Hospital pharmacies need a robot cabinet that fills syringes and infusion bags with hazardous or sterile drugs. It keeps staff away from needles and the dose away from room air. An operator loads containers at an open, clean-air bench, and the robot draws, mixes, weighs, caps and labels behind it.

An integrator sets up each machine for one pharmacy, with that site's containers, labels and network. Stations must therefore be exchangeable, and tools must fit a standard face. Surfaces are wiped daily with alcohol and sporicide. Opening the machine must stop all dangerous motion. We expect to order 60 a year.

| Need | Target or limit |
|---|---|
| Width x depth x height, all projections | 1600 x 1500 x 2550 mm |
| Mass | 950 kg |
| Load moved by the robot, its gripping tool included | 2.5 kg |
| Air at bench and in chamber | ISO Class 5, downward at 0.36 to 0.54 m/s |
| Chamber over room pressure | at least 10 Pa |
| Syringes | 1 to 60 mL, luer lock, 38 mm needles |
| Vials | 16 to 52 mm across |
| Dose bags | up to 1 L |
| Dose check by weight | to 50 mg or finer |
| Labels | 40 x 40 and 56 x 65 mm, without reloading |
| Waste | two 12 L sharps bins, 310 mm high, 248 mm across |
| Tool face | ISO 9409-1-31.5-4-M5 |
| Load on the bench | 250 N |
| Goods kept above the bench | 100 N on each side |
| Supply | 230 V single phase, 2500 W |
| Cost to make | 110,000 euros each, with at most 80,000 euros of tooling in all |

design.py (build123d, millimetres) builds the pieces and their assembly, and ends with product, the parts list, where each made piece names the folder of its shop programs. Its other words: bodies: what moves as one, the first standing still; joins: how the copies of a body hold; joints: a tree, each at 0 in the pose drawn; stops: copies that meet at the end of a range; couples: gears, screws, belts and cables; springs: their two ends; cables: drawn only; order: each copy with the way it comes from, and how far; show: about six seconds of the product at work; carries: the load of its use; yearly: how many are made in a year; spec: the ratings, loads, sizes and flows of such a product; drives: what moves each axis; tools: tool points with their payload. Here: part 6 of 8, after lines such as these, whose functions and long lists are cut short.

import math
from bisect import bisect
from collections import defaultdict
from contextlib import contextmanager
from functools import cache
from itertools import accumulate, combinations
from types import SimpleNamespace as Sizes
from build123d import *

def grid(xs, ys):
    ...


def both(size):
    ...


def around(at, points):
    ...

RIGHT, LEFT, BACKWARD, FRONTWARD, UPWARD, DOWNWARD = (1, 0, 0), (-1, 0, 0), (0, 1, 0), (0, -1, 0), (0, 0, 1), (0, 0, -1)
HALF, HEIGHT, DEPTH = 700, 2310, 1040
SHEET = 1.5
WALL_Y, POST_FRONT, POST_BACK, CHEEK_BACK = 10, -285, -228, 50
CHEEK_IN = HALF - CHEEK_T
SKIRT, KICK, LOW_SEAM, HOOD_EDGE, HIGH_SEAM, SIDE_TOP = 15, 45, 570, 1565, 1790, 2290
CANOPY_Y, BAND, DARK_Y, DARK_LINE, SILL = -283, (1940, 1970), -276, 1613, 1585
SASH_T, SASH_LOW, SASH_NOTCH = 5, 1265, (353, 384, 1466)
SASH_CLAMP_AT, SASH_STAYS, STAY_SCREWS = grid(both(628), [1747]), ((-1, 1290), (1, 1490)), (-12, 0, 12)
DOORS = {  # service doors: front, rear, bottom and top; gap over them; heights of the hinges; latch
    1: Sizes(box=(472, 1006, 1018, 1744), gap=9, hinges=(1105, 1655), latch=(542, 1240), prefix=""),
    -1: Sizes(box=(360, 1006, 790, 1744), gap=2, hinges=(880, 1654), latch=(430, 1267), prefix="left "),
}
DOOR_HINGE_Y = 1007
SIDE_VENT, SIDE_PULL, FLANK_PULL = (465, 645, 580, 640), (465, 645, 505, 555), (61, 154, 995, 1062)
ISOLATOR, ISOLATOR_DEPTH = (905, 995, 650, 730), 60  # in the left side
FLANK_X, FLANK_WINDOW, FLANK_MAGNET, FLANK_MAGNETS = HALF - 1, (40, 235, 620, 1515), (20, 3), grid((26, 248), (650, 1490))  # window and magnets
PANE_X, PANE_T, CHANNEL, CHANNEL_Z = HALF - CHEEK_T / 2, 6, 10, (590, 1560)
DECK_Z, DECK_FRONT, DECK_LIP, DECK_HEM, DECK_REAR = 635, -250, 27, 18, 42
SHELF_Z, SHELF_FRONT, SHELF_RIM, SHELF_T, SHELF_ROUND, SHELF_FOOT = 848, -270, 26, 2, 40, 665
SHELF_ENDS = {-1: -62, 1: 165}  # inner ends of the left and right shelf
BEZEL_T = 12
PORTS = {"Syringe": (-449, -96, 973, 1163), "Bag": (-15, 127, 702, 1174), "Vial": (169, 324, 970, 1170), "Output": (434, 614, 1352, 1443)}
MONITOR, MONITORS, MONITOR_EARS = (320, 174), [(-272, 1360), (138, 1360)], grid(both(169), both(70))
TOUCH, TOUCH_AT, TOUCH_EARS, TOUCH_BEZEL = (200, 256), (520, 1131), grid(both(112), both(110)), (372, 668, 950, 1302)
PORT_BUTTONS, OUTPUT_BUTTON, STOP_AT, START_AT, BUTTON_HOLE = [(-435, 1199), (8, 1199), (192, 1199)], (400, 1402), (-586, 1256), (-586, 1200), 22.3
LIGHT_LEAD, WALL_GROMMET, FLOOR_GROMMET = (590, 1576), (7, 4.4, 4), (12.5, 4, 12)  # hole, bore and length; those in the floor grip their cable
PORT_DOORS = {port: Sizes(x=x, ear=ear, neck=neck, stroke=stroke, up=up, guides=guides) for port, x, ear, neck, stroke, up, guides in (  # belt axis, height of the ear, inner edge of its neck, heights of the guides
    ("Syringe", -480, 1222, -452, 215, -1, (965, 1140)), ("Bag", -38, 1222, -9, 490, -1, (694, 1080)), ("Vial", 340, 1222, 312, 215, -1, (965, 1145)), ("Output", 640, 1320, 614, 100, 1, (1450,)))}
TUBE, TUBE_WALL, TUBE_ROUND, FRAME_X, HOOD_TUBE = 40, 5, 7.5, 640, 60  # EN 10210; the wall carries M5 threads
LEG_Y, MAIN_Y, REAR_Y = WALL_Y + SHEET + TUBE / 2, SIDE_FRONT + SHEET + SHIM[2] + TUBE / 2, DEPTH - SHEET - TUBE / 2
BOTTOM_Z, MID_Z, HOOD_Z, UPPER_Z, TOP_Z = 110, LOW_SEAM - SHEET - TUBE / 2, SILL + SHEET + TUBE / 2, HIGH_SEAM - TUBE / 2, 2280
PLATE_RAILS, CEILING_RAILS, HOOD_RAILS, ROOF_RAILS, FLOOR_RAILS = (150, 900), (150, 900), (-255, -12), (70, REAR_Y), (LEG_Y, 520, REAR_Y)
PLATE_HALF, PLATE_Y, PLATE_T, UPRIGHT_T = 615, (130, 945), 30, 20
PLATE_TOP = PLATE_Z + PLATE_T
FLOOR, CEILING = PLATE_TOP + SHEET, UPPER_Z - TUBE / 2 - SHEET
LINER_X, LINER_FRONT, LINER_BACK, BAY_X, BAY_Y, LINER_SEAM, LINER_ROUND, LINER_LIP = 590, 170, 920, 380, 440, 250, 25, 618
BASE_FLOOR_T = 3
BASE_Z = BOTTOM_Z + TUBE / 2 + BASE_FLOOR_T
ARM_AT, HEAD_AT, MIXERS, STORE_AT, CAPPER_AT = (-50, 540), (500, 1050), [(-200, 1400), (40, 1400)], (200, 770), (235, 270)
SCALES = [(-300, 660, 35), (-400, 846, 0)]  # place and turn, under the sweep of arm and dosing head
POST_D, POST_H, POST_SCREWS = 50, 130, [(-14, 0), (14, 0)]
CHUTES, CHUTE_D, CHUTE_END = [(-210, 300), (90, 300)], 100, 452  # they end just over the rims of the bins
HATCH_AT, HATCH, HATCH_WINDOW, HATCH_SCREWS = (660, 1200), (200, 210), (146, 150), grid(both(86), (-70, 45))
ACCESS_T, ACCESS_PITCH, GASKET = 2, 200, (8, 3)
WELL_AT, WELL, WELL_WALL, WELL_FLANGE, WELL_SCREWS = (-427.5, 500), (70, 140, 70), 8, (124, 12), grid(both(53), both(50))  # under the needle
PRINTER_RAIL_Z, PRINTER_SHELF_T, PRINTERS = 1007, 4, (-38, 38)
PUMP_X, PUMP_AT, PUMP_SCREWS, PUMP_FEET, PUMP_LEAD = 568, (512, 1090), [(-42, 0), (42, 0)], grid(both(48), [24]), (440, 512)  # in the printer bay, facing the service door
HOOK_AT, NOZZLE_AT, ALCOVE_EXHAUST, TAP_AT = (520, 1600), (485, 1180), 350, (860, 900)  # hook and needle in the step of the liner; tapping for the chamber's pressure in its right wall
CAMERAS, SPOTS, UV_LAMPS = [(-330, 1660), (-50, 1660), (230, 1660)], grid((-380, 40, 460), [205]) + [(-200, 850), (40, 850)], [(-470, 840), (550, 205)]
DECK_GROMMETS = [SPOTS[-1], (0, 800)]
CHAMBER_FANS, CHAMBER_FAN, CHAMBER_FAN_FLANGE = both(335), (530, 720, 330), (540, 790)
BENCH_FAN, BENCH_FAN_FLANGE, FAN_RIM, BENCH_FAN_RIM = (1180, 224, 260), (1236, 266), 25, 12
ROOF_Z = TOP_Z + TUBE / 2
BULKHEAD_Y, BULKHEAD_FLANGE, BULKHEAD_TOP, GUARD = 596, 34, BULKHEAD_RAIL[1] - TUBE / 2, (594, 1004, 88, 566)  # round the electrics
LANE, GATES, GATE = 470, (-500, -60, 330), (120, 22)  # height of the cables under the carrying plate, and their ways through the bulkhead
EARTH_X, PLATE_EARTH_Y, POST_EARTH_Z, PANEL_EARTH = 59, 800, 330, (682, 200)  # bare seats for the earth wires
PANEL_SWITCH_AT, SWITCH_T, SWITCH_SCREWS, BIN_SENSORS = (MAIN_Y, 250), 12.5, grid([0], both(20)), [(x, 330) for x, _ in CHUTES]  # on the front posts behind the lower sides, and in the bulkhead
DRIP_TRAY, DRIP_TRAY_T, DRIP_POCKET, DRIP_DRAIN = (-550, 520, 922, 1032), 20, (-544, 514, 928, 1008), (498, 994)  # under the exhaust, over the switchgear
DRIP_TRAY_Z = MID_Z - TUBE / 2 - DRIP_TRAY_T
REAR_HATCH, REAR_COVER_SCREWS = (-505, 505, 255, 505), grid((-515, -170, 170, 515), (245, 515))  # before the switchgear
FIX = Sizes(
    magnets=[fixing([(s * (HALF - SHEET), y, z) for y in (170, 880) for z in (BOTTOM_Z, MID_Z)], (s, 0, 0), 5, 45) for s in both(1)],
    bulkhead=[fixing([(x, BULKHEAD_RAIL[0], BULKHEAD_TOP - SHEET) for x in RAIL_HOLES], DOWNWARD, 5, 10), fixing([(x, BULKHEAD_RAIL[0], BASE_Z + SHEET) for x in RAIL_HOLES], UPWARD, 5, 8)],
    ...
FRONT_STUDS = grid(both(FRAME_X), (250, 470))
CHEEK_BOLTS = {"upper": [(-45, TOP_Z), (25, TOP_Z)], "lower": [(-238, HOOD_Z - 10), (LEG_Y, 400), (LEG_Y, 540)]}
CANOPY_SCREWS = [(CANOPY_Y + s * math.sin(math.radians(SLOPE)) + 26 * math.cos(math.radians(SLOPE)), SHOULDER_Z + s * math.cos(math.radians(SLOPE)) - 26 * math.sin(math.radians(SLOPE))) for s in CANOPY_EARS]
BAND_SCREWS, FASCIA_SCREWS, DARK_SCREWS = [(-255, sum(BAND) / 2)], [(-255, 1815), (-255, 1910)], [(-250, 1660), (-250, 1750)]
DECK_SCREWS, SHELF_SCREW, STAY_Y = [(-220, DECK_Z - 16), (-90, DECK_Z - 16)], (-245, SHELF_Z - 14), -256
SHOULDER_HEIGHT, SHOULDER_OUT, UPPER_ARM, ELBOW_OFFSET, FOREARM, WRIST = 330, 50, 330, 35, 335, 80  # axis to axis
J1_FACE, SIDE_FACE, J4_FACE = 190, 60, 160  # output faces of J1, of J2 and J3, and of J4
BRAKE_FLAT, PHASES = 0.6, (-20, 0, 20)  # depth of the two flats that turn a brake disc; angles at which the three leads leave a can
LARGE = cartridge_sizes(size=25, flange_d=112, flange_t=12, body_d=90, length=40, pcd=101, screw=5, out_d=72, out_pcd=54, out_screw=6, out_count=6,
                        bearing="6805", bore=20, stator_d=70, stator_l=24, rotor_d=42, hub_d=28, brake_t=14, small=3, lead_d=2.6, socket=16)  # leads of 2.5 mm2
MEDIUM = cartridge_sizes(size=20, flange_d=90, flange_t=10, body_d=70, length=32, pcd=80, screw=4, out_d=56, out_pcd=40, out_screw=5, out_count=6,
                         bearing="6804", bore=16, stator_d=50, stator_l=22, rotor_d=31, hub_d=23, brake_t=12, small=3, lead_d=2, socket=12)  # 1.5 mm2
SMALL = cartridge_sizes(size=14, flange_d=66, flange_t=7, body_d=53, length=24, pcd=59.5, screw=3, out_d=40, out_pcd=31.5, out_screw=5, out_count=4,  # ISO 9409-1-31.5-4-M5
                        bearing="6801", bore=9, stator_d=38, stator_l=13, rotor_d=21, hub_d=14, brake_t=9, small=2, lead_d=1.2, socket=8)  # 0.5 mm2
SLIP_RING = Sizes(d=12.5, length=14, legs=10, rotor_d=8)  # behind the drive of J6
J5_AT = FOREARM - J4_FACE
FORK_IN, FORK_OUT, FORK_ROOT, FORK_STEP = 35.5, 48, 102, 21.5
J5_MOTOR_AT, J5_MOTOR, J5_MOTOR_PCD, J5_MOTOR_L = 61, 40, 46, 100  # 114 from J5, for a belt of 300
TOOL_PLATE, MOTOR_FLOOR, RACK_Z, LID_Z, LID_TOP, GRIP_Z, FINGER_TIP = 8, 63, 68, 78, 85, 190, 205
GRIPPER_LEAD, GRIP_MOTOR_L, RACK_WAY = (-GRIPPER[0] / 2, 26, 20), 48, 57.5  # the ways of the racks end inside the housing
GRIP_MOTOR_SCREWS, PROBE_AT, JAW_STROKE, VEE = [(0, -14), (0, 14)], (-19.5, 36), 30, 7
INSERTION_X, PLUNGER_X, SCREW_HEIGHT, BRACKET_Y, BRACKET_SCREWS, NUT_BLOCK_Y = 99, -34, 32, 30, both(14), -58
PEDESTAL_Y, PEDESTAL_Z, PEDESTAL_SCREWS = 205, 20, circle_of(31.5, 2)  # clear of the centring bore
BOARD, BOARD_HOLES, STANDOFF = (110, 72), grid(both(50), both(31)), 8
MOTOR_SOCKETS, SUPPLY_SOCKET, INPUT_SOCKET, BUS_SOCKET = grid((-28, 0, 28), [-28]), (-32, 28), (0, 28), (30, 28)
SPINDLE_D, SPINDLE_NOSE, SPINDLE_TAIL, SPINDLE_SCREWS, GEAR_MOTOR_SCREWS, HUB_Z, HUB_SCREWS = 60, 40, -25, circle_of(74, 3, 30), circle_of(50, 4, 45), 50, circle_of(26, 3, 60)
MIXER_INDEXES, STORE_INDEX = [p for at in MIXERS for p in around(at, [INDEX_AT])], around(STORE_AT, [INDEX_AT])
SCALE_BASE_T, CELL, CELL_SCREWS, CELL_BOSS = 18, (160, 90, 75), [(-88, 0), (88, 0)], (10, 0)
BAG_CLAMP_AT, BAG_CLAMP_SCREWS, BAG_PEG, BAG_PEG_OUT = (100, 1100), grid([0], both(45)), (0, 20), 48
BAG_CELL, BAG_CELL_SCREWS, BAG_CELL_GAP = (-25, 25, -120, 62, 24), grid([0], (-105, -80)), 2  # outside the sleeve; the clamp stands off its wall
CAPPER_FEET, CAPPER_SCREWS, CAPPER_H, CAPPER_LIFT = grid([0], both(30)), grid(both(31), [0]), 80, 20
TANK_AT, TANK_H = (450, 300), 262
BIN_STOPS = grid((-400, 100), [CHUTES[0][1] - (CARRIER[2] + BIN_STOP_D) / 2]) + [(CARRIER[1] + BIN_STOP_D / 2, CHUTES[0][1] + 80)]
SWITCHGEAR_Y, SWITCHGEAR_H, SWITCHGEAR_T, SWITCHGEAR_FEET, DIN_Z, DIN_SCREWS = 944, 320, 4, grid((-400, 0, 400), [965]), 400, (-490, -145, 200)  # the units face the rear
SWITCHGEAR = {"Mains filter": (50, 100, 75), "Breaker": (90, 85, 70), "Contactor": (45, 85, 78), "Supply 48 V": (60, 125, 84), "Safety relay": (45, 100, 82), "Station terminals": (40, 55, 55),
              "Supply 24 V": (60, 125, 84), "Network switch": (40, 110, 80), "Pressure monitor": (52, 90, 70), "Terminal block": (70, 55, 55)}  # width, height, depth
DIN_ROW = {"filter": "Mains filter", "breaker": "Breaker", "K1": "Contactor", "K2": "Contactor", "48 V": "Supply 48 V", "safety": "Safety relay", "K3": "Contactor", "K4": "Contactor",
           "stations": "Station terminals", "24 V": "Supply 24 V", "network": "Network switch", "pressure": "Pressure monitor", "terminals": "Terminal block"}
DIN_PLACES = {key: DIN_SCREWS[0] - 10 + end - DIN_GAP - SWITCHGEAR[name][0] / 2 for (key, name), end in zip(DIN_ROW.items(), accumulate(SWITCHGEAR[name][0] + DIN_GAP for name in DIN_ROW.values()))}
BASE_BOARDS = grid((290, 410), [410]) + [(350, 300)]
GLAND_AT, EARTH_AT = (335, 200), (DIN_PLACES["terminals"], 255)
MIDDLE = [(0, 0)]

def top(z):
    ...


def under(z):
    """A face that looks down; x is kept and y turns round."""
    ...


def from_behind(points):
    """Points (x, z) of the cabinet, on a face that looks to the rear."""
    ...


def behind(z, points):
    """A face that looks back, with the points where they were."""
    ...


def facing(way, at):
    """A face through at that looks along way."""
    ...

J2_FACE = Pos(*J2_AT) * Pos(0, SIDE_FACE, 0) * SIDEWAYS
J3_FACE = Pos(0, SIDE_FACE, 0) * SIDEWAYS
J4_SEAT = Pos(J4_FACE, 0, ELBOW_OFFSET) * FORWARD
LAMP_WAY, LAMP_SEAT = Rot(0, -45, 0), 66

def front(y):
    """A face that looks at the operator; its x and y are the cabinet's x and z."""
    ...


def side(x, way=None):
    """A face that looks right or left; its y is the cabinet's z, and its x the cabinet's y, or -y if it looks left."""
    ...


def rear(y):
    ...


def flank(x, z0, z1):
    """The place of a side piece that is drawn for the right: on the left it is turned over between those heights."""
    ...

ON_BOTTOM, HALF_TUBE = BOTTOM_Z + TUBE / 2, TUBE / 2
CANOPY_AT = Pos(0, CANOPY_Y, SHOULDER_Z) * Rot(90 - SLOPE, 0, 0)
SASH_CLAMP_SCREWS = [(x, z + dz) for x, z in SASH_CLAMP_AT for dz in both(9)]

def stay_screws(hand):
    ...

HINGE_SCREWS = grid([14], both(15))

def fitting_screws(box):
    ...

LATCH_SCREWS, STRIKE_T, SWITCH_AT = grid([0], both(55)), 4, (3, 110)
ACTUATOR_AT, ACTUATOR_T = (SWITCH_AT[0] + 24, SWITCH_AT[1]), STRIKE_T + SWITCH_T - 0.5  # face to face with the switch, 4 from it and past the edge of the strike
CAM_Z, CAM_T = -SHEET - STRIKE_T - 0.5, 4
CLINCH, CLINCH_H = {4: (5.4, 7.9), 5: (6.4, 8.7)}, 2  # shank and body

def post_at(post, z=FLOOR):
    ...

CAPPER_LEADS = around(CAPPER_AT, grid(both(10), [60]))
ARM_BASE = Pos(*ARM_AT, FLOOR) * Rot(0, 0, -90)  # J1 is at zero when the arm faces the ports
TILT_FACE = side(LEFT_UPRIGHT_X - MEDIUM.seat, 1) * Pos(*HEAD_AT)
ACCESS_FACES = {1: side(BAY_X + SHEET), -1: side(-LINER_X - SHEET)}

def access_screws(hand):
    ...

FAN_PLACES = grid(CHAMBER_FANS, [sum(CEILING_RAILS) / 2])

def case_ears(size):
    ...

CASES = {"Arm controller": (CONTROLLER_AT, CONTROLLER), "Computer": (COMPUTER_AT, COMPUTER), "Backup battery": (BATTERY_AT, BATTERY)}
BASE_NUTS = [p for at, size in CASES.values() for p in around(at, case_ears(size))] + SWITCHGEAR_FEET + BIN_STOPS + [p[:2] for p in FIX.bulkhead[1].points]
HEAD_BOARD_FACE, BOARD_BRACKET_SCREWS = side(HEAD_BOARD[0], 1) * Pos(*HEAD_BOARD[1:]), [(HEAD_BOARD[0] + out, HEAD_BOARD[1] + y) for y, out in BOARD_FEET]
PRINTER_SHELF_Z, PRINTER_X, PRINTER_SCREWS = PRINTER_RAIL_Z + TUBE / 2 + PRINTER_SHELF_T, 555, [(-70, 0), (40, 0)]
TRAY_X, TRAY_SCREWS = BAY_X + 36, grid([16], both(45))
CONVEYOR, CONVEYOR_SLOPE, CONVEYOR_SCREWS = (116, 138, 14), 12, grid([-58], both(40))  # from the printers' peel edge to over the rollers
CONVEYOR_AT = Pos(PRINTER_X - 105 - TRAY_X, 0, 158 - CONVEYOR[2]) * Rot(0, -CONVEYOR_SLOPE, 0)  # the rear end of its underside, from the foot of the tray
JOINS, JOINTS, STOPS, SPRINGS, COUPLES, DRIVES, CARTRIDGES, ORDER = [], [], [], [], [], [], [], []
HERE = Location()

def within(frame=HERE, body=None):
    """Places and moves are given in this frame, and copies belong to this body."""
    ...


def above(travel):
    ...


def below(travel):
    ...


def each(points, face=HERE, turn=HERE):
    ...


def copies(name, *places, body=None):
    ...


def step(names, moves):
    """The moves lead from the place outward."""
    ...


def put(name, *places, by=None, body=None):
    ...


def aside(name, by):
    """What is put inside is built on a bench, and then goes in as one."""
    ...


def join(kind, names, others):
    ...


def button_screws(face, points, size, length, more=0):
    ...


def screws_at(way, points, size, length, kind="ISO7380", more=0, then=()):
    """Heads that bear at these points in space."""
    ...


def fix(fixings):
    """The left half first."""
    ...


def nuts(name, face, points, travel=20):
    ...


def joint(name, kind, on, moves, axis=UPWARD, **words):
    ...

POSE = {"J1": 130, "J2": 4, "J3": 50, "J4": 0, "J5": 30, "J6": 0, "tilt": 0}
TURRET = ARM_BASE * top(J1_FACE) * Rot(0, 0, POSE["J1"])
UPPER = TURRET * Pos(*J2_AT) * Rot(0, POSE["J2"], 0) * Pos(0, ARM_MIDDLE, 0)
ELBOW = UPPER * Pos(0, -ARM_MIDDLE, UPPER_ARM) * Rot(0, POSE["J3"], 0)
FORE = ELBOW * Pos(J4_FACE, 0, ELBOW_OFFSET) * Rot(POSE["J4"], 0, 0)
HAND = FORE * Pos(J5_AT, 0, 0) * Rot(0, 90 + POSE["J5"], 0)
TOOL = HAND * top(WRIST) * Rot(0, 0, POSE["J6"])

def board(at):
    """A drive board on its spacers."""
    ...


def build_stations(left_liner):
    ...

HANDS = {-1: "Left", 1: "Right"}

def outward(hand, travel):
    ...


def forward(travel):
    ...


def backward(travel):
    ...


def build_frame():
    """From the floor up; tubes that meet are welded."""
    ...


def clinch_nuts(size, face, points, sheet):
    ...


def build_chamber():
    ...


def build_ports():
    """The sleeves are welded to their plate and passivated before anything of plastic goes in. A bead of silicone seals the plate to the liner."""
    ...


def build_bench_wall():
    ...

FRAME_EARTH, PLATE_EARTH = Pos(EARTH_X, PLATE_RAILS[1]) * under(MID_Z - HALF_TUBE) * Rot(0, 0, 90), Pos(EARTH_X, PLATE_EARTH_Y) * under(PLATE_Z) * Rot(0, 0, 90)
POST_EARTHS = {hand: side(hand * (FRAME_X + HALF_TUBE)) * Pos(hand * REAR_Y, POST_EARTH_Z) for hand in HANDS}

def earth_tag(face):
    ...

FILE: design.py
def build_base():
    for face in (FRAME_EARTH, PLATE_EARTH, *POST_EARTHS.values()):
        earth_tag(face)
    with aside("base floor", above(5) + backward(1100)):
        clinch_nuts(5, *behind(BASE_Z - BASE_FLOOR_T, BASE_NUTS), put("Base floor", top(BASE_Z)))
    fix(FIX.base_floor)
    with aside("bulkhead", outward(1, 1400)), within(front(BULKHEAD_Y)):
        bulkhead = put("Bulkhead")
        join("press", put("Gate grommet", *each(grid(GATES, [LANE])), by=above(10)), bulkhead)
        put("Bin sensor", *each(BIN_SENSORS), by=above(20))
        nuts("Thin nut M12", *behind(-SHEET, BIN_SENSORS))
    fix(FIX.bulkhead)
    put("Bin stop", *each(BIN_STOPS, top(BASE_Z)), by=above(20))
    with within(top(BASE_Z)):
        for name, (at, size) in CASES.items():
            put(name, Pos(*at), by=above(10) + backward(600))
            button_screws(Pos(*at, 2), case_ears(size), 5, 8)
    with aside("drip tray", backward(130)), within(top(DRIP_TRAY_Z)):
        put("Drip tray")
        put("Drain nipple", Pos(*DRIP_DRAIN) * under(0), by=below(20))
    fix(FIX.drip_tray)
    with aside("switchgear", above(5) + backward(200)), within(rear(SWITCHGEAR_Y)):
        put("Switchgear plate")
        rail = put("DIN rail", Pos(0, DIN_Z), by=above(20))
        button_screws(top(1), from_behind(grid(DIN_SCREWS, [DIN_Z])), 4, 6)
        earth_tag(Pos(*from_behind([EARTH_AT])[0]))
        for key, name in DIN_ROW.items():
            join("clamp", put(name, Pos(-DIN_PLACES[key], DIN_Z), by=outward(-1, 780)), rail)
        for at in from_behind(BASE_BOARDS):
            board(at)
    button_screws(top(BASE_Z + SWITCHGEAR_T), SWITCHGEAR_FEET, 5, 10)
    for hand, f in zip(HANDS, FIX.guards):
        put("Guard", side(hand * (FRAME_X + HALF_TUBE + SHEET / 2), 1), by=outward(hand, 60))
        fix([f])


def flush_fitting(name, box, hand=1):
    with within(Pos(hand * (box[0] + box[1]) / 2, (box[2] + box[3]) / 2)):
        put(name, by=above(80))
        button_screws(*behind(-SHEET, fitting_screws(box)), 4, 6)


def switch_actuator(place, sheet):
    with within(place):
        join("press", put("Stud M4x25", *each(SWITCH_SCREWS, under(0)), by=above(30)), sheet)
        put("Switch actuator", under(-SHEET), by=below(30))
        nuts("Nut M4", *behind(-SHEET - ACTUATOR_T, SWITCH_SCREWS))


def build_service_door(panel, door):
    """In the frame of the right side."""
    name, catch, edge = f"{door.prefix}service door", f"{door.prefix}latch", Pos(door.box[0], door.latch[1])
    with within(edge * top(-SHEET)):
        join("weld", put("Door strike", by=below(20)), panel)
        put("Door switch", Pos(*SWITCH_AT) * under(-STRIKE_T), by=below(20))
        button_screws(*behind(-STRIKE_T - SWITCH_T, around(SWITCH_AT, SWITCH_SCREWS)), 4, 16)
    with aside(f"{name} leaf", above(40)), within(body=name):
        leaf = put(name.capitalize())
        switch_actuator(edge * Pos(*ACTUATOR_AT), leaf)
    for z in door.hinges:
        with within(Pos(DOOR_HINGE_Y, z, 6)):
            step(copies("Hinge leaf") + copies("Hinge wing", body=name), above(20))
            button_screws(*behind(-6 - SHEET, HINGE_SCREWS), 4, 6)
            with within(body=name):
                button_screws(*behind(-6 - SHEET, [(-x, y) for x, y in HINGE_SCREWS]), 4, 6)
    with within(Pos(DOOR_HINGE_Y, door.hinges[0], 6)):
        joint(name, "hinge", "cabinet", name, BACKWARD, range=[0, 180], after={catch: 90})
    with within(Pos(*door.latch), name):
        latch = step(copies("Latch handle", body=catch) + copies("Latch body"), above(25))
        button_screws(*behind(-SHEET, LATCH_SCREWS), 4, 6)
        with within(body=catch):
            put("Latch cam", top(CAM_Z), by=below(20))
            button_screws(under(CAM_Z - CAM_T), MIDDLE, 5, 8)
        joint(catch, "hinge", name, catch, range=[0, 90], holds_by=latch)


def build_access_covers():
    for hand, door in DOORS.items():
        name = f"{door.prefix}access".capitalize()
        with within(ACCESS_FACES[hand] * top(CLINCH_H)):
            with aside(f"{name.lower()} cover", above(30 if hand > 0 else 140)):
                join("glue", put(f"{name} cover"), put(f"{name} gasket", by=below(20)))
            put("Cover knob", *each(access_screws(hand), top(ACCESS_T)), by=above(20))


def build_sides():
    for k, hand in enumerate(HANDS):
        seats = [(x, MAIN_Y - HALF_TUBE, z) for x, _, z in FIX.middle_side[0].points + FIX.upper_side[0].points if x * hand > 0]
        join("glue", put("Shim", *[facing(FRONTWARD, p) for p in seats], by=forward(10)), [f"Post-{k + 1}"])
    for hand, name, fitting in ((1, "Right", ("Side vent", SIDE_VENT)), (-1, "Left", ("Isolator", ISOLATOR))):
        with aside(f"{name.lower()} middle side", outward(hand, 100)):
            with within(side(hand * HALF)):
                panel = put(f"{name} middle side")
                flush_fitting(*fitting, hand)
            with within(flank(hand * HALF, *DOORS[hand].box[2:])):
                build_service_door(panel, DOORS[hand])
    fix(FIX.middle_side)
    for hand in HANDS:
        put("Upper side", flank(hand * HALF, HIGH_SEAM + 1, SIDE_TOP), by=outward(hand, 100))
    fix(FIX.upper_side)
    for hand, name in HANDS.items():
        join("glue", put("Side seal", Pos(hand * (FRAME_X + 33), 0), by=outward(hand, 60)), [f"{name} middle side-1"])

def panel_earth(hand):
    return front(DEPTH - SHEET) * Pos(hand * PANEL_EARTH[0], PANEL_EARTH[1])


def build_waste():
    """Bins and tank go in and out behind the lower sides, with all else in place."""
    with within(top(BASE_Z)):
        with aside("bins", above(1) + backward(165) + outward(-1, 1000)):
            carrier = join("rests", put("Bin carrier", Pos(0, CHUTES[0][1]) * under(0)), ["Base floor-1"])
            join("rests", put("Waste bin", *each(CHUTES, top(SHEET)), by=above(80)), carrier)
        join("rests", put("Drain tank", Pos(*TANK_AT), by=above(3) + backward(165) + outward(1, 400)), ["Base floor-1"])
    for (hand, name), f in zip(HANDS.items(), FIX.magnets):
        put("Magnet spacer", *[facing(f.way, (hand * (FRAME_X + HALF_TUBE), y, z)) for _, y, z in f.points], by=outward(hand, 60))
        magnets = put("Pot magnet", *[facing(f.way, p) for p in f.points], by=outward(hand, 30))
        screws_at(f.way, f.points, f.size, f.length, "ISO10642")
        switch_at = Pos(hand * PANEL_SWITCH_AT[0], PANEL_SWITCH_AT[1])
        put("Door switch", side(hand * (FRAME_X + HALF_TUBE)) * switch_at, by=outward(hand, 60))
        fix([FIX.panel_switches[hand > 0]])
        with aside(f"{name.lower()} lower side", outward(hand, 100)):
            with within(side(hand * HALF)):
                panel = join("magnet", put(f"{name} lower side"), magnets)
                flush_fitting("Side pull", SIDE_PULL, hand)
                switch_actuator(switch_at * Rot(0, 0, 90), panel)
            with within(panel_earth(hand)):
                button_screws(under(-SHEET), MIDDLE, 4, 8)
                put("Earth tag", by=above(20))
                nuts("Nut M4", top(1), MIDDLE)


def cheek_screws(points, then, size=5, length=10, inset=2, kind="ISO7380", hands=HANDS):
    for hand in hands:
        screws_at((-hand, 0, 0), [(hand * (CHEEK_IN - inset), y, z) for y, z in points], size, length, kind, 40, [(hand * x, y, z) for x, y, z in then])


def build_bench():
    for hand, name in HANDS.items():
        put(f"{name} hood side", side(hand * (HALF - 1)), by=outward(hand, 100))
    fix(FIX.hood_side)
    for hand, name in HANDS.items():
        pane = join("glue", put("Side pane", side(hand * PANE_X, 1), by=forward(40)), [f"Pane channel-{1 + (hand > 0)}"])
        join("glue", pane, put(f"{name} lower cheek", side(hand * HALF), by=outward(hand, 60)))
        put(f"{name} upper cheek", side(hand * HALF), by=outward(hand, 60))
        with aside(f"{name.lower()} flank cover", outward(hand, 60)), within(flank(hand * FLANK_X, LOW_SEAM, HOOD_EDGE)):
            join("magnet", put("Flank cover"), [f"Flank magnet-{k + 1 + len(FLANK_MAGNETS) * (hand > 0)}" for k in range(len(FLANK_MAGNETS))])
            flush_fitting("Flank pull", FLANK_PULL)
    for points, then in ((CHEEK_BOLTS["upper"], above(100)), (CHEEK_BOLTS["lower"][:1], below(60) + forward(100)), (CHEEK_BOLTS["lower"][1:], below(60) + backward(120) + outward(1, 300))):
        cheek_screws(points, then, 6, 16, TUBE_WALL, "ISO4762")
    put("Deck", top(DECK_Z), by=forward(320))
    cheek_screws(DECK_SCREWS, below(40) + forward(300))
    fix(FIX.deck)
    for hand, name in HANDS.items():
        with aside(f"{name.lower()} shelf", forward(320)):
            shelf = put(f"{name} shelf", top(SHELF_Z))
            join("weld", put(f"{name} shelf rim", top(SHELF_Z), by=below(40)) + put("Shelf bracket", side(SHELF_ENDS[hand] + 4 * hand, 1), by=below(40)), shelf)
    fix(FIX.shelves)
    cheek_screws([SHELF_SCREW], below(40) + forward(100))


def build_canopy():
    through_roof = backward(360) + above(800)
    put("Sill", front(DARK_Y), by=forward(120))
    put("Bench diffuser", top(SILL), by=below(20))
    fix(FIX.sill)
    put("Light strip", Pos(0, HOOD_RAILS[1], SILL - SHEET), by=below(20))
    fix(FIX.light)
    put("Canopy", CANOPY_AT, by=forward(400))
    cheek_screws(CANOPY_SCREWS, through_roof)
    put("Canopy band", front(CANOPY_Y + 2), by=forward(60))
    cheek_screws(BAND_SCREWS, through_roof)
    put("Fascia", front(CANOPY_Y), by=forward(60))
    cheek_screws(FASCIA_SCREWS, through_roof)
    with aside("dark band", forward(60)), within(front(DARK_Y)):
        clinch_nuts(4, *behind(-2, SASH_CLAMP_SCREWS), put("Dark band"))
    cheek_screws(DARK_SCREWS, through_roof)
    for hand, z in SASH_STAYS:
        put("Sash stay", side(hand * CHEEK_IN, -hand) * Pos(-hand * STAY_Y, z) * Rot(0, 0, 90 + 90 * hand), by=outward(-hand, 20))
        cheek_screws([(STAY_Y, z)], forward(100), 5, 30, 20, hands=[hand])
    with within(front(DARK_Y)):
        put("Sash", by=above(20))
        put("Sash clamp", *each(SASH_CLAMP_AT, top(SASH_T)), by=above(20))
        button_screws(top(SASH_T + 3), SASH_CLAMP_SCREWS, 4, 12)
        button_screws(top(SASH_T), stay_screws(1), 4, 16)
        put("Thumb screw", Pos(*stay_screws(-1)[0], SASH_T), by=above(25))


def build_cabinet():
    build_frame()
    build_stations(build_chamber())
    build_ports()
    build_base()
    deck = put("Filter deck", top(HIGH_SEAM), by=backward(1000))
    join("press", put("Wall grommet", *each(DECK_GROMMETS, top(HIGH_SEAM + SHEET)), by=above(20)), deck)
    put("Chamber fan filter", *each(FAN_PLACES, top(HIGH_SEAM + SHEET)), by=backward(1000))
    fix(FIX.chamber_fans)
    put("Bench fan filter", Pos(0, sum(HOOD_RAILS) / 2, HOOD_Z + HALF_TUBE), by=forward(300))
    fix(FIX.bench_fan)
    with aside("front panel", forward(80)):
        join("press", put("Front panel", front(WALL_Y)), put("Stud M5x50", *each([(-x, z) for x, z in FRONT_STUDS], rear(WALL_Y)), by=forward(60)))
    nuts("Nut M5", rear(LEG_Y + HALF_TUBE), [(-x, z) for x, z in FRONT_STUDS])
    build_access_covers()
    build_sides()
    build_bench_wall()
    build_bench()
    build_canopy()
    put("Roof", top(ROOF_Z), by=above(20))
    fix(FIX.roof)
    with within(rear(DEPTH)), aside("rear panel", above(30)):
        clinch_nuts(5, *behind(-SHEET, REAR_COVER_SCREWS), put("Rear panel"))
        glands = grid(both(GLAND_AT[0]), GLAND_AT[1:])
        for name, at in zip(("Network gland", "Mains gland"), glands):
            put(name, Pos(*at), by=above(20))
        nuts("Gland nut", *behind(-SHEET, glands))
    fix(FIX.rear)
    with within(rear(DEPTH)):
        put("Rear cover", by=above(20))
        button_screws(top(SHEET), REAR_COVER_SCREWS, 5, 8)
    build_waste()


build_cabinet()


# ---------------------------------------------------------------- cables

CABLES = []
RISER_Y, FRONT_RISER_Y, LOFT_Z = 968, 118, 1805  # behind the chamber, before it, and over it
TERMINAL_Y, BEFORE_PLATE, UNDER_TRAY = SWITCHGEAR_Y + 22, SWITCHGEAR_Y - 22, 495
GREY, BLACK, RED, ORANGE, BLUE, YELLOW, EARTH, HOSE = "grey rubber", "black rubber", "red rubber", "orange rubber", "blue rubber", "yellow rubber", "green rubber", "clear"


def on(body, frame, *points):
    return [(body, (frame * Pos(*p)).position) for p in points]


def corners_of(runs):
    """A bare point belongs to the cabinet."""
    return [p for run in runs for p in (run if isinstance(run, list) else on("cabinet", HERE, run))]


def cable(d, finish, *runs):
    """Straight from corner to corner, with round bends."""
    points = corners_of(runs)
    legs = [b[1] - a[1] for a, b in zip(points, points[1:])]
    through = [(*points[0], legs[0])]
    for k, ((body, corner), before, after) in enumerate(zip(points[1:], legs, legs[1:])):
        room = min(before.length / (1 + (k > 0)), after.length / (1 + (k < len(legs) - 2)))
        cut = min(room - 0.2, 5 * d * math.tan(math.radians(before.get_angle(after)) / 2))
        through += [(body, corner - before.normalized() * cut, before), (body, corner + after.normalized() * cut, after)] if cut > 0.5 else [(body, corner, after)]
    through.append((*points[-1], legs[-1]))
    CABLES.append({"d": d, "finish": finish, "through": [[body, [round(v, 2) for v in at], [round(v, 3) for v in way.normalized()]] for body, at, way in through]})


def harness(power, signal, *runs):
    """Two power cores and a signal cable, side by side and not tied."""
    points = corners_of(runs)
    legs = [(b[1] - a[1]).normalized() for a, b in zip(points, points[1:])]
    across, rise = legs[0].cross(legs[1]).normalized(), math.sqrt(signal * (signal + 2 * power)) / 2
    for d, finish, u, v in ((power, RED, -power / 2, -0.45), (power, BLACK, power / 2, -0.45), (signal, ORANGE, 0, 0.55)):
        beside, strand = across * u + legs[0].cross(across) * v * rise, []
        for (body, corner), before, after in zip(points, [legs[0], *legs], [*legs, legs[-1]]):
            mitre = (before + after).normalized()
            strand.append((body, corner + beside - before * (beside.dot(mitre) / before.dot(mitre))))
            beside -= mitre * 2 * beside.dot(mitre)
        cable(d, finish, strand)


def terminal(key, z, dx=0, y=TERMINAL_Y):
    """Out of the top or the bottom of a unit on the DIN rail, to the height z."""
    x = DIN_PLACES[key] + dx
    return on("cabinet", HERE, (x, y, DIN_Z + math.copysign(SWITCHGEAR[DIN_ROW[key]][1] / 2, z - DIN_Z)), (x, y, z))


def to_front(run):
    """On to the front of the switchgear plate: over its edge, or through a window."""
    x, _, z = run[-1][1]
    return run + on("cabinet", HERE, (x, BEFORE_PLATE, z))


def link(d, first, second, z, y=TERMINAL_Y, dx=8, finish=GREY):
    """Between two units on the rail, at the height z."""
    way = math.copysign(dx, DIN_PLACES[second] - DIN_PLACES[first])
    cable(d, finish, terminal(first, z, way, y), terminal(second, z, -way, y)[::-1])


def isolator(k):
    x, y, z = -596 + 12 * k, RISER_Y - 8, ISOLATOR[2] + 18 + 15 * k
    return on("cabinet", HERE, (ISOLATOR_DEPTH - HALF, y, z), (x, y, z), (x, y, UNDER_TRAY))


def case_socket(name, k, lead=30):
    (x, y), (_, d, h) = CASES[name]
    return on("cabinet", Pos(x + 40 * k, y + d / 2 - 22, BASE_Z + h + 12), (0, 0, 0), (0, 0, lead))


def board_socket(k, at, lead=40):
    return on("cabinet", rear(SWITCHGEAR_Y) * Pos(*from_behind(BASE_BOARDS)[k], STANDOFF + 1.6), (*at, 0), (*at, lead))


def from_board(k, at):
    """Up from a socket, and forward over the edge of the switchgear plate."""
    lead, z = (25, LANE - 4) if at == INPUT_SOCKET and k < 2 else (50 + 15 * (k > 1), LANE + 8)
    run = board_socket(k, at, lead)
    return to_front(run + on("cabinet", HERE, (*tuple(run[-1][1])[:2], z)))


def drive_socket(body, frame, s, hand, lead=16):
    return on(body, frame * Pos(-1, hand * (s.can_d / 2 - 5), s.tail), (0, 0, 0), (0, 0, -lead))


def through_joint(host, link, frame, s, hand, lead=16, bulge=0):
    """From a socket of the drive, round into the sleeve and out of the output. The turn behind the drive lies still; in the straight run the loose cores wind round each other."""
    y = hand * (s.can_d / 2 - 5)
    return on(host, frame, (-1, y, s.tail), (-1, y + hand * bulge, s.tail - lead), (0, -hand * bulge, s.tail - lead), *[(0, 0, s.tail + 6)] * bool(bulge), (0, 0, s.can_face)) + on(link, frame, (0, 0, -10))


def riser_foot(k):
    return DRIP_TRAY[1] + 15 + 10 * (k // 2), RISER_Y - 12 + 14 * (k % 2), UNDER_TRAY + 2 - 3 * (k // 2)


def riser(k, key, dx, z):
    """From a terminal along under the drip tray, round its right end, and up behind the chamber to the height z."""
    x, y, low = riser_foot(k)
    return terminal(key, low, dx, y) + on("cabinet", HERE, (x, y, low), (x, y, z))


def across(run, x):
    """On at the same height, behind the chamber."""
    return run + on("cabinet", HERE, (x, *tuple(run[-1][1])[1:]))


def flank_riser(hand, k, key, dx):
    """From a terminal up behind a rear corner of the carrying plate, and forward over it."""
    x, y, z = hand * 606, 979 + 5 * k, 625 + 8 * k
    return terminal(key, UNDER_TRAY + 3, dx, y) + on("cabinet", HERE, (x, y, UNDER_TRAY + 3), (x, y, z), (x, 860, z))


def gate(k, dx):
    """Forward through the bulkhead."""
    return on("cabinet", HERE, (GATES[k] + dx, BULKHEAD_Y + 50, LANE), (GATES[k] + dx, BULKHEAD_Y - 20, LANE))


def to_bench(x, z, y=FRONT_RISER_Y):
    return on("cabinet", HERE, (x, y, LANE), (x, y, z))


def wire_supply():
    cable(10, BLACK, (-GLAND_AT[0], DEPTH + 90, GLAND_AT[1]), (-GLAND_AT[0], 975, GLAND_AT[1]), (-596, 960, 300), isolator(0)[::-1])
    cable(8, GREY, isolator(1), (-545, TERMINAL_Y, 485), terminal("filter", 485, -12)[::-1])
    cable(6, BLUE, (GLAND_AT[0], DEPTH + 90, GLAND_AT[1]), (GLAND_AT[0], 990, GLAND_AT[1]), terminal("network", 240, 12, 990)[::-1])
    for first, second, z in (("filter", "breaker", 325), ("breaker", "K1", 475), ("K1", "K2", 325), ("K3", "K4", 475), ("K4", "stations", 325)):
        link(6, first, second, z)
    link(6, "K2", "48 V", 488)
    link(6, "24 V", "K3", 305, 956)
    link(6, "24 V", "terminals", 482, 981, 20)
    link(4, "terminals", "network", 470, 976, 12)
    link(4, "terminals", "stations", 294, dx=5, finish=BLUE)
    link(5, "terminals", "safety", 476, 951, 15)
    link(4, "terminals", "pressure", 460, 962, 18)
    link(4, "pressure", "network", 325, 995, 12, BLUE)
    link(4, "pressure", "safety", 290, 982, 14, YELLOW)
    for k, key in enumerate(("K1", "K2", "K3", "K4")):
        link(3, "safety", key, 330 - 5 * k, 995, 16 - 3 * k)
    cable(7, GREY, to_front(terminal("K2", 326, 10)), case_socket("Arm controller", 0, 31)[::-1])
    cable(4, YELLOW, to_front(terminal("safety", 318, -14)), case_socket("Arm controller", 2, 23)[::-1])
    cable(4, GREY, to_front(terminal("terminals", 311, -12)), (-280, BEFORE_PLATE, 311), case_socket("Arm controller", 1, 16)[::-1])
    cable(7, GREY, to_front(terminal("breaker", 484, -15)), (-200, 860, 484), (300, 840, 484), case_socket("Backup battery", -1, 70)[::-1])
    cable(7, GREY, case_socket("Backup battery", 0, 90), (320, 870, UNDER_TRAY), (-572, 900, UNDER_TRAY), isolator(2)[::-1])
    cable(7, GREY, isolator(3), (-520, 1003, UNDER_TRAY - 7), terminal("24 V", UNDER_TRAY - 7, -15, 1003)[::-1])
    cable(5, GREY, to_front(terminal("terminals", 302, -22)), case_socket("Computer", 1, 50)[::-1])
    cable(5, BLUE, to_front(terminal("network", 303)), case_socket("Computer", 0, 50)[::-1])
    cable(5, BLUE, to_front(terminal("network", 326, -12)), (0, 890, 326), (-350, 890, 326), case_socket("Arm controller", -1, 31)[::-1])
    cable(5, GREY, terminal("safety", 480, 6, 1010), (280, 1010, 480), board_socket(0, SUPPLY_SOCKET, 56)[::-1])
    cable(5, GREY, board_socket(0, BUS_SOCKET, 35), board_socket(2, SUPPLY_SOCKET, 35)[::-1])
    cable(5, GREY, terminal("stations", 472, 14, 982), (0, 992, 472), (400, 992, 472), board_socket(1, SUPPLY_SOCKET, 38)[::-1])


def wire_earth():
    tag = lambda face, lead=30: on("cabinet", face, (0, 16, 2), (0, 16 + lead, 2))
    cable(3, EARTH, terminal("filter", 282, -12, 976), terminal("terminals", 282, -30, 976)[::-1])
    cable(3, EARTH, terminal("terminals", 345), tag(rear(SWITCHGEAR_Y) * Pos(*from_behind([EARTH_AT])[0]), 15)[::-1])
    cable(3, EARTH, to_front(terminal("terminals", 490, 32)), (0, 912, 505), tag(FRAME_EARTH, 40)[::-1])
    cable(3, EARTH, to_front(terminal("terminals", 465, 26)), (-20, 850, 505), tag(PLATE_EARTH, 60)[::-1])
    for hand, post in POST_EARTHS.items():
        cable(3, EARTH, tag(post), (hand * 680, 940, 400), (hand * 680, 860, 330), (hand * 680, 860, 250), tag(panel_earth(hand), 40)[::-1])


def wire_cartridges():
    """The three phases, each through its own bush, and the brake, to the ring drive."""
    for host, frame, s in CARTRIDGES:
        r, (brake_d, out) = s.can_d / 2, (1, 1.6) if s is SMALL else (2, 6)
        to_drive = lambda z: [(r + out, 0, z), (r + out, 0, s.board - 0.8), (r, 0, s.board - 0.8)]
        for angle in PHASES:
            cable(s.lead_d, BLACK, on(host, frame * Rot(0, 0, angle), (s.rotor_d / 2 + 4, 0, s.stator_back), (s.rotor_d / 2 + 4, 0, s.lead_z), *to_drive(s.lead_z)))
        cable(brake_d, BLACK, on(host, frame * Rot(0, 0, 180), (r, 0, s.can_back - 2), *to_drive(s.can_back - 2)))


def wire_arm():
    j1, j2, j3, j4, j6 = ARM_BASE * top(J1_FACE), TURRET * J2_FACE, ELBOW * J3_FACE, ELBOW * J4_SEAT, HAND * top(WRIST)
    foot = lambda dx, dy: on("cabinet", ARM_BASE, (dx, dy, LANE - FLOOR), (dx, dy, 0))
    cable(11, ORANGE, case_socket("Arm controller", -2, 60), (-300, 780, 430), (GATES[1] - 6, 720, LANE), gate(1, -6)[:1], foot(0, -16), drive_socket("cabinet", j1, LARGE, -1, 25)[::-1])
    cable(4, BLACK, from_board(1, MOTOR_SOCKETS[2]), (120, 830, 440), gate(1, 14)[:1], foot(0, 4), on("cabinet", j1, (22, -32.5, LARGE.tail - 25), (22, -32.5, LARGE.tail + 2.2), (7, -32.5, LARGE.tail + 2.2)))
    harness(3.4, 4, through_joint("cabinet", "shoulder", j1, LARGE, 1), on("shoulder", TURRET, (0, 0, 50)),
            on("shoulder", j2, (-46, 0, -75), (-45, 0, LARGE.tail - 14)), drive_socket("shoulder", j2, LARGE, 1, 14)[::-1])
    harness(2.7, 4, through_joint("shoulder", "upper arm", j2, LARGE, -1, 14), on("upper arm", UPPER, (0, 4, 0), (0, 4, UPPER_ARM)), through_joint("elbow", "upper arm", j3, MEDIUM, 1, 24, 5)[::-1])
    harness(2.1, 4, drive_socket("elbow", j3, MEDIUM, -1), on("elbow", ELBOW, (34, -61, 2), (34, -22.5, 2)), drive_socket("elbow", j4, MEDIUM, -1, 19)[::-1])
    harness(1.7, 3.5, through_joint("elbow", "forearm", j4, MEDIUM, 1), on("forearm", FORE, (J5_MOTOR_AT - J5_MOTOR / 2, 0, 0)))
    harness(1.7, 3.5, on("forearm", FORE, (J5_MOTOR_AT, FORK_OUT - J5_MOTOR_L, 0), (J5_MOTOR_AT, -64, 0), (J5_AT, -64, 0), (J5_AT, -40, 0)), on("wrist", HAND, (0, 2 - SMALL.can_d / 2, 1)))
    cable(2.5, BLACK, drive_socket("wrist", j6, SMALL, 1, 11), on("wrist", j6, (0, SLIP_RING.d / 2, SMALL.tail - 11)))
    cable(4, BLACK, on("tool", j6, (0, 0, SMALL.tail)), on("tool", TOOL, (0, 0, MOTOR_FLOOR - GRIP_MOTOR_L)))
    cable(2, BLACK, on("elbow", j3, (-1, -25.5, MEDIUM.tail + 2), (-1, -34, MEDIUM.tail + 2)), on("elbow", ELBOW * LAMP_WAY, (0, -20, 40), (0, 0, 42), (0, 0, LAMP_SEAT - 12)))
    _, y, z = GRIPPER_LEAD
    cable(2, BLACK, on("tool", TOOL, (PROBE_AT[0] - 5, PROBE_AT[1], LID_TOP + 8), (-32, PROBE_AT[1], LID_TOP + 8), (-32, y, z), (0, y, z), (0, 18, z)))


def wire_dosing_head():
    socket = lambda at: on("dosing head", TILT_FACE * HEAD_BOARD_FACE * top(STANDOFF + 1.6), (*at, 0), (*at, 24))
    head = lambda *points, body="dosing head": on(body, TILT_FACE, *points)
    for k, (d, finish, key, dx) in enumerate(((4, GREY, "stations", -14), (5, ORANGE, "48 V", 15), (4, YELLOW, "safety", -15))):  # they lie low, under the left door and cover
        beside, rise = 3.5 - 4.5 * k, flank_riser(-1, k, key, dx)
        cable(d, finish, rise, (-680, 700, rise[-1][1].Z), head((beside, 640 + 8 * k - HEAD_AT[1], MEDIUM.tail + 2), (beside, -25.5, MEDIUM.tail + 2), body="cabinet"))
    cable(4, GREY, through_joint("cabinet", "dosing head", TILT_FACE, MEDIUM, 1, 13), head((0, 0, 14), (-30, 30, 11), (-42, 48, 11), (-85, 48, 11)), socket(SUPPLY_SOCKET)[::-1])
    cable(4, BLACK, socket(MOTOR_SOCKETS[2]), head((-82, 150, 14), (INSERTION_X, 150, 14), (INSERTION_X, 125, 40), (INSERTION_X, BRACKET_Y + 58, 40)))
    cable(4, BLACK, socket(MOTOR_SOCKETS[1]), head((-84, 85, 66), (-84, 165, 66)), head((PLUNGER_X, 115, 60), (PLUNGER_X, BRACKET_Y + 58, 60), body="sled"))
    _, y, z = GRIPPER_LEAD
    cable(4, BLACK, socket(MOTOR_SOCKETS[0]), head((-90, 60, 40), (-90, 155, 40)), on("dosing head", TILT_FACE * Pos(0, PEDESTAL_Y, PEDESTAL_Z) * Rot(0, 0, 90), (-50, y, z), (-14, y, z), (-4, 17.5, z)))


def wire_doors():
    back, motors = WALL_Y + SHEET + 85, [(door.x, door.ear + door.up * (door.stroke + 20)) for door in PORT_DOORS.values()]
    for k, ((x, z), way) in enumerate(zip(motors, (gate(0, 20), gate(1, 26), gate(2, 10)))):
        cable(5, BLACK, from_board(0, MOTOR_SOCKETS[k]), (way[0][1].X, 720 - 20 * k, LANE - 12), way, to_bench(x, z), (x, back, z))
    x, z = motors[3]
    cable(5, BLACK, from_board(2, MOTOR_SOCKETS[2]), (370, 850, 440), gate(2, 45), to_bench(560, 1200), (x, FRONT_RISER_Y, 1290), (x, FRONT_RISER_Y, z), (x, back, z))
    drop = lambda x, z: on("cabinet", HERE, (x, back, z + 8), (x, 145, z + 8), (x, 145, 640))
    cable(4, YELLOW, to_front(terminal("safety", 303, -6)), (-260, 820, 340), (-480, 700, LANE - 20), gate(0, 0), to_bench(-500, 640), drop(*motors[0])[::-1])
    for a, b in zip(motors, motors[1:]):
        cable(4, YELLOW, drop(*a), drop(*b)[::-1])
    for hand, door in DOORS.items():
        x, y, z = hand * (HALF - 11), door.box[0] + SWITCH_AT[0], door.latch[1] + hand * SWITCH_AT[1] - 28
        down = on("cabinet", HERE, (x, y, z), (x, y, z - 25), (hand * 672, y - 25, z - 60), (hand * 672, y - 25, 660))
        cable(4, YELLOW, flank_riser(hand, 3 * (hand < 0), "safety", hand * 10), down[::-1])
        x, way = hand * (FRAME_X + HALF_TUBE + SWITCH_T / 2), gate(1 + hand, hand * 52)
        up = on("cabinet", Pos(x, *PANEL_SWITCH_AT), (0, 0, 28), (0, 0, LANE - PANEL_SWITCH_AT[1]), (0, 70, LANE - PANEL_SWITCH_AT[1]))
        cable(4, YELLOW, to_front(terminal("safety", LANE - 6, 18 * hand)), (way[0][1].X, 720, LANE), way, (way[0][1].X, 520, LANE), up[::-1])


def wire_stations():
    cable(5, BLACK, from_board(1, MOTOR_SOCKETS[0]), (*STORE_AT, 410), (*STORE_AT, FLOOR + SPINDLE_TAIL - 90))
    cable(4, GREY, from_board(1, INPUT_SOCKET), (*STORE_INDEX[0], 480), (*STORE_INDEX[0], FLOOR - 12))
    cable(4, GREY, from_board(2, INPUT_SOCKET), (350, 850, 440), gate(2, 32), (TANK_AT[0], TANK_AT[1] + 7, LANE), (TANK_AT[0], TANK_AT[1] + 7, BASE_Z + TANK_H - 2))
    far, near = (on("cabinet", HERE, (x, BULKHEAD_Y + 12, z), (x, BULKHEAD_Y + 60, z)) for x, z in BIN_SENSORS)
    cable(4, GREY, from_board(2, INPUT_SOCKET), (220, 850, 400), near[::-1])
    cable(4, GREY, near, far[::-1])
    feeds = (from_board(1, MOTOR_SOCKETS[1]), to_front(terminal("stations", 468, 8)))
    for k, ((x, y), start, body, z, end) in enumerate(zip(CAPPER_LEADS, feeds, ("cabinet", "capper"), (30, CAPPER_H + 25), (20, 24))):
        cable(4, BLACK, start, (290 + 10 * k, 720, LANE - 10), gate(2, 10 * k - 40), (x, y, LANE), (x, y, FLOOR + 5), on(body, Pos(x, 0, FLOOR), (0, y + 8 * k, z), (0, CAPPER_AT[1] + end, z)))
    for k, (post, way) in enumerate(zip(SCALES, ([(-420, 720, LANE), gate(0, 45)], []))):
        z = POST_H + SCALE_BASE_T + 25
        cable(4, GREY, case_socket("Computer", -1, 40 + 10 * k), (-100, 820, 400), *way, on("cabinet", post_at(post), (-125, 0, LANE - FLOOR), (-125, 0, z), (-CELL[0] / 2, 0, z)))
    x, (y, z) = PORTS["Bag"][0] - SHEET - BAG_CELL[-1] / 2, BAG_CLAMP_AT
    cable(4, GREY, case_socket("Computer", 0, 70), (-20, 720, LANE), gate(1, 38), to_bench(x, z + BAG_CELL[2]))
    (left, z), (right, _) = MIXERS
    cable(6, BLACK, across(riser(1, "stations", 0, z - 80), right), (right, RISER_Y, z - 20.5))
    cable(6, BLACK, (right - 20.5, RISER_Y, z), (left + 20.5, RISER_Y, z))
    for (x, _), (motor, _) in zip(MIXER_INDEXES, MIXERS):
        cable(4, GREY, (x, LINER_BACK + 12, z), (x, RISER_Y + 20, z), (motor + 20.5, RISER_Y + 20, z))
    cable(5, BLACK, riser(2, "stations", -6, 985), (PUMP_LEAD[0], 600, 985), (*PUMP_LEAD, 985), (*PUMP_LEAD, PUMP_AT[1]), (PUMP_X - 95, *PUMP_AT))
    for k, hand in enumerate(both(1)):
        y, z = HATCH_AT[0] + hand * (PRINTERS[1] + 35), 1280 - 20 * k
        cable(6, GREY, riser(6 + 2 * k, "terminals", 8 * k, z), (PRINTER_X, y + hand * 35, z), (PRINTER_X, y + hand * 35, 1100), (PRINTER_X, y, 1100))
    plug = on("cabinet", Pos(TRAY_X, HATCH_AT[0], PRINTER_SHELF_Z) * CONVEYOR_AT, *[(-20, CONVEYOR[1] / 2 + out, CONVEYOR[2] / 2) for out in (60, 0)])
    cable(4, BLACK, riser(4, "stations", 6, 1180), plug)

def wire_hood():
    fan_y, half = sum(CEILING_RAILS) / 2, CHAMBER_FAN[1] / 2
    x, (lane, y) = CHAMBER_FANS[0], (DRIP_TRAY[0] - 25, PLATE_Y[1] + 6)
    cable(7, GREY, terminal("breaker", 472, -30, y), (lane, y, 472), (lane, y, 1900), (lane, fan_y + half, 1900))
    cable(7, GREY, *[(at - math.copysign(CHAMBER_FAN[0] / 2, at), fan_y, 1900) for at in CHAMBER_FANS])
    cable(7, GREY, (x, fan_y - half, LOFT_Z + 15), (x, (sum(HOOD_RAILS) + BENCH_FAN[1]) / 2, LOFT_Z + 15))
    nipple = lambda at, rise=18: on("cabinet", Pos(*at, CEILING + 12), (0, 0, 0), (0, 0, rise))
    spots, lamps = DECK_GROMMETS
    cable(4, GREY, across(riser(3, "terminals", -12, LOFT_Z + 16), 5), nipple(spots, 54)[::-1])
    x, y, _ = riser_foot(5)
    rise = on("cabinet", HERE, (x, y, MID_Z), (x, y, LOFT_Z + 22))
    cable(4, GREY, across(board_socket(1, INPUT_SOCKET, 62), x), across(rise, -15), nipple(lamps, 54)[1:], nipple(lamps, 8)[1:], nipple(UV_LAMPS[0])[::-1])
    for a, b in ((SPOTS[4], SPOTS[3]), (SPOTS[3], SPOTS[0]), (SPOTS[0], SPOTS[1]), (SPOTS[1], SPOTS[2]), UV_LAMPS):
        cable(4, GREY, nipple(a), nipple(b)[::-1])
    for k, (x, z) in enumerate(CAMERAS):
        lane = -56 + 10 * k
        cable(5, BLUE, across(riser(7 + 2 * k, "network", 12 * k - 12, LOFT_Z - 5 + 5 * k), lane), (lane, FRONT_RISER_Y, LOFT_Z), (x, FRONT_RISER_Y, z), (x, LINER_FRONT + SHEET - 12, z))


def wire_bench():
    back = WALL_Y + SHEET + 28
    plug = lambda at, y: on("cabinet", HERE, (at[0], y + 40, at[1]), (at[0], y, at[1]))
    from_computer = lambda k, way: case_socket("Computer", k, 60) + on("cabinet", HERE, (way[0][1].X, 730, LANE)) + way
    for k, at in enumerate(MONITORS):
        cable(6, BLACK, from_computer(k - 1, gate(1, 12 * k - 42)), to_bench(-80 + 14 * k, at[1]), plug(at, back))
    cable(6, BLACK, from_computer(1, gate(2, -14)), to_bench(380, TOUCH_AT[1]), plug(TOUCH_AT, back))
    cable(5, YELLOW, to_front(terminal("safety", LANE, -4)), (-530, 720, LANE), gate(0, -40), to_bench(STOP_AT[0], STOP_AT[1]), (STOP_AT[0], WALL_Y + 50, STOP_AT[1]))
    button_back = WALL_Y - BEZEL_T + 40
    cable(4, GREY, to_front(terminal("safety", 303, 4)), (-210, 820, 335), (-500, 700, LANE - 10), gate(0, -20), to_bench(START_AT[0] + 20, START_AT[1]), plug(START_AT, WALL_Y + 36))
    cable(4, GREY, from_board(0, INPUT_SOCKET), (350, 780, LANE), gate(2, 21), to_bench(365, OUTPUT_BUTTON[1]), plug(OUTPUT_BUTTON, button_back))
    for a, b in zip([OUTPUT_BUTTON, *PORT_BUTTONS[:0:-1]], PORT_BUTTONS[::-1]):
        cable(4, GREY, plug(a, button_back)[::-1], plug(b, button_back))
    cable(4, GREY, to_front(terminal("terminals", 325, 20)), (225, 860, 360), (300, 720, 450), gate(2, -2), to_bench(395, 1520), (LIGHT_LEAD[0], 50, LIGHT_LEAD[1]), (LIGHT_LEAD[0], HOOD_RAILS[1] + 12, LIGHT_LEAD[1]))


def lay_hoses():
    (y, z), x, bag_y, needle_back = PUMP_AT, PUMP_X + 28, BAY_Y + SHEET + 40, BAY_Y + SHEET + 34
    into_tank = lambda dx: on("cabinet", Pos(TANK_AT[0] + dx, TANK_AT[1] - 2), (0, 0, LANE - 22), (0, 0, BASE_Z + TANK_H - 30))
    cable(5, HOSE, (HOOK_AT[0], bag_y, HOOK_AT[1] - 325), (HOOK_AT[0], bag_y, 1240), (x, y + 18, 1200), (x, y + 18, z + 33.5))
    cable(5, HOSE, (x, y - 18, z + 33.5), (x, y - 18, NOZZLE_AT[1]), (NOZZLE_AT[0], y + 10, NOZZLE_AT[1]), (NOZZLE_AT[0], needle_back, NOZZLE_AT[1]))
    cable(8, HOSE, (*WELL_AT, PLATE_TOP - WELL[2] - WELL_WALL - 18), (*WELL_AT, LANE - 10), (GATES[2], WELL_AT[1], LANE - 16), into_tank(-5))
    cable(8, HOSE, (*DRIP_DRAIN, DRIP_TRAY_Z - 18), (*DRIP_DRAIN, LANE + 2), (DRIP_DRAIN[0], 880, LANE + 2), (GATES[2] - 50, 720, LANE), gate(2, -50), into_tank(6))
    cable(4, HOSE, riser(0, "pressure", -18, TAP_AT[1]), (BAY_X + 70, *TAP_AT), (BAY_X + 24, *TAP_AT))
    back, high = (sum(CEILING_RAILS) + CHAMBER_FAN[1]) / 2, LOFT_Z + 45
    for k, x, dx in ((10, CHAMBER_FANS[0], -6), (12, CHAMBER_FANS[1], 6)):
        run = across(riser(k, "pressure", dx, high + 2 * k), x)
        cable(4, HOSE, run, (x, back, high + 2 * k))
    cable(4, HOSE, across(riser(13, "pressure", 18, high), 25), (25, 700, high - 20), (25, (sum(HOOD_RAILS) + BENCH_FAN[1]) / 2, high - 20))


for lay in (wire_supply, wire_earth, wire_cartridges, wire_arm, wire_dosing_head, wire_doors, wire_stations, wire_hood, wire_bench, lay_hoses):
    lay()


# ---------------------------------------------------------------- a working cycle

STATION_POSES = {  # J1 to J6
    "drawn back": (75, -36, 37, 0, 73, 0),
    "folded right": (83, -30, 20, -101, 98, -120),
    "before the vial port": (78.3, -13.1, 44.3, -96.2, 80, -128.3),
    "inside the vial port": (62.6, -7.5, 39.8, -105.5, 67.1, -124.6),
    "at the vial": (56.4, -3.8, 36.5, -109.8, 62.3, -122.3),
    "before a mixer": (-72.2, -35.1, 4.6, -99.3, 105.2, -31.7),
    "at a mixer": (-94.6, -35.9, 4.8, -87.7, 86.1, -31.1),
    "folded left": (-3, -29, 30, -100, 107, -180),
    "beside the dosing head": (-12, -11.4, 67.5, -80.5, 104.7, -211.5),
    "before the syringe": (-28, -11.4, 68.6, -92.5, 88.4, -212.8),
    "at the syringe": (-40.8, -9.7, 67.2, -103.5, 81.7, -211.3),
}
GRIP_ON_VIAL, GRIP_ON_SYRINGE, DOSE = -41, -114, 60  # turn of the pinion; stroke for 10 mL


def go(station, seconds, others={}):
    return {"move": {**{name: round(angle - POSE[name], 1) for name, angle in zip(POSE, STATION_POSES[station])}, **others}, "seconds": seconds}


DOORS_OPEN = {f"{port.lower()} door": door.stroke for port, door in PORT_DOORS.items()}
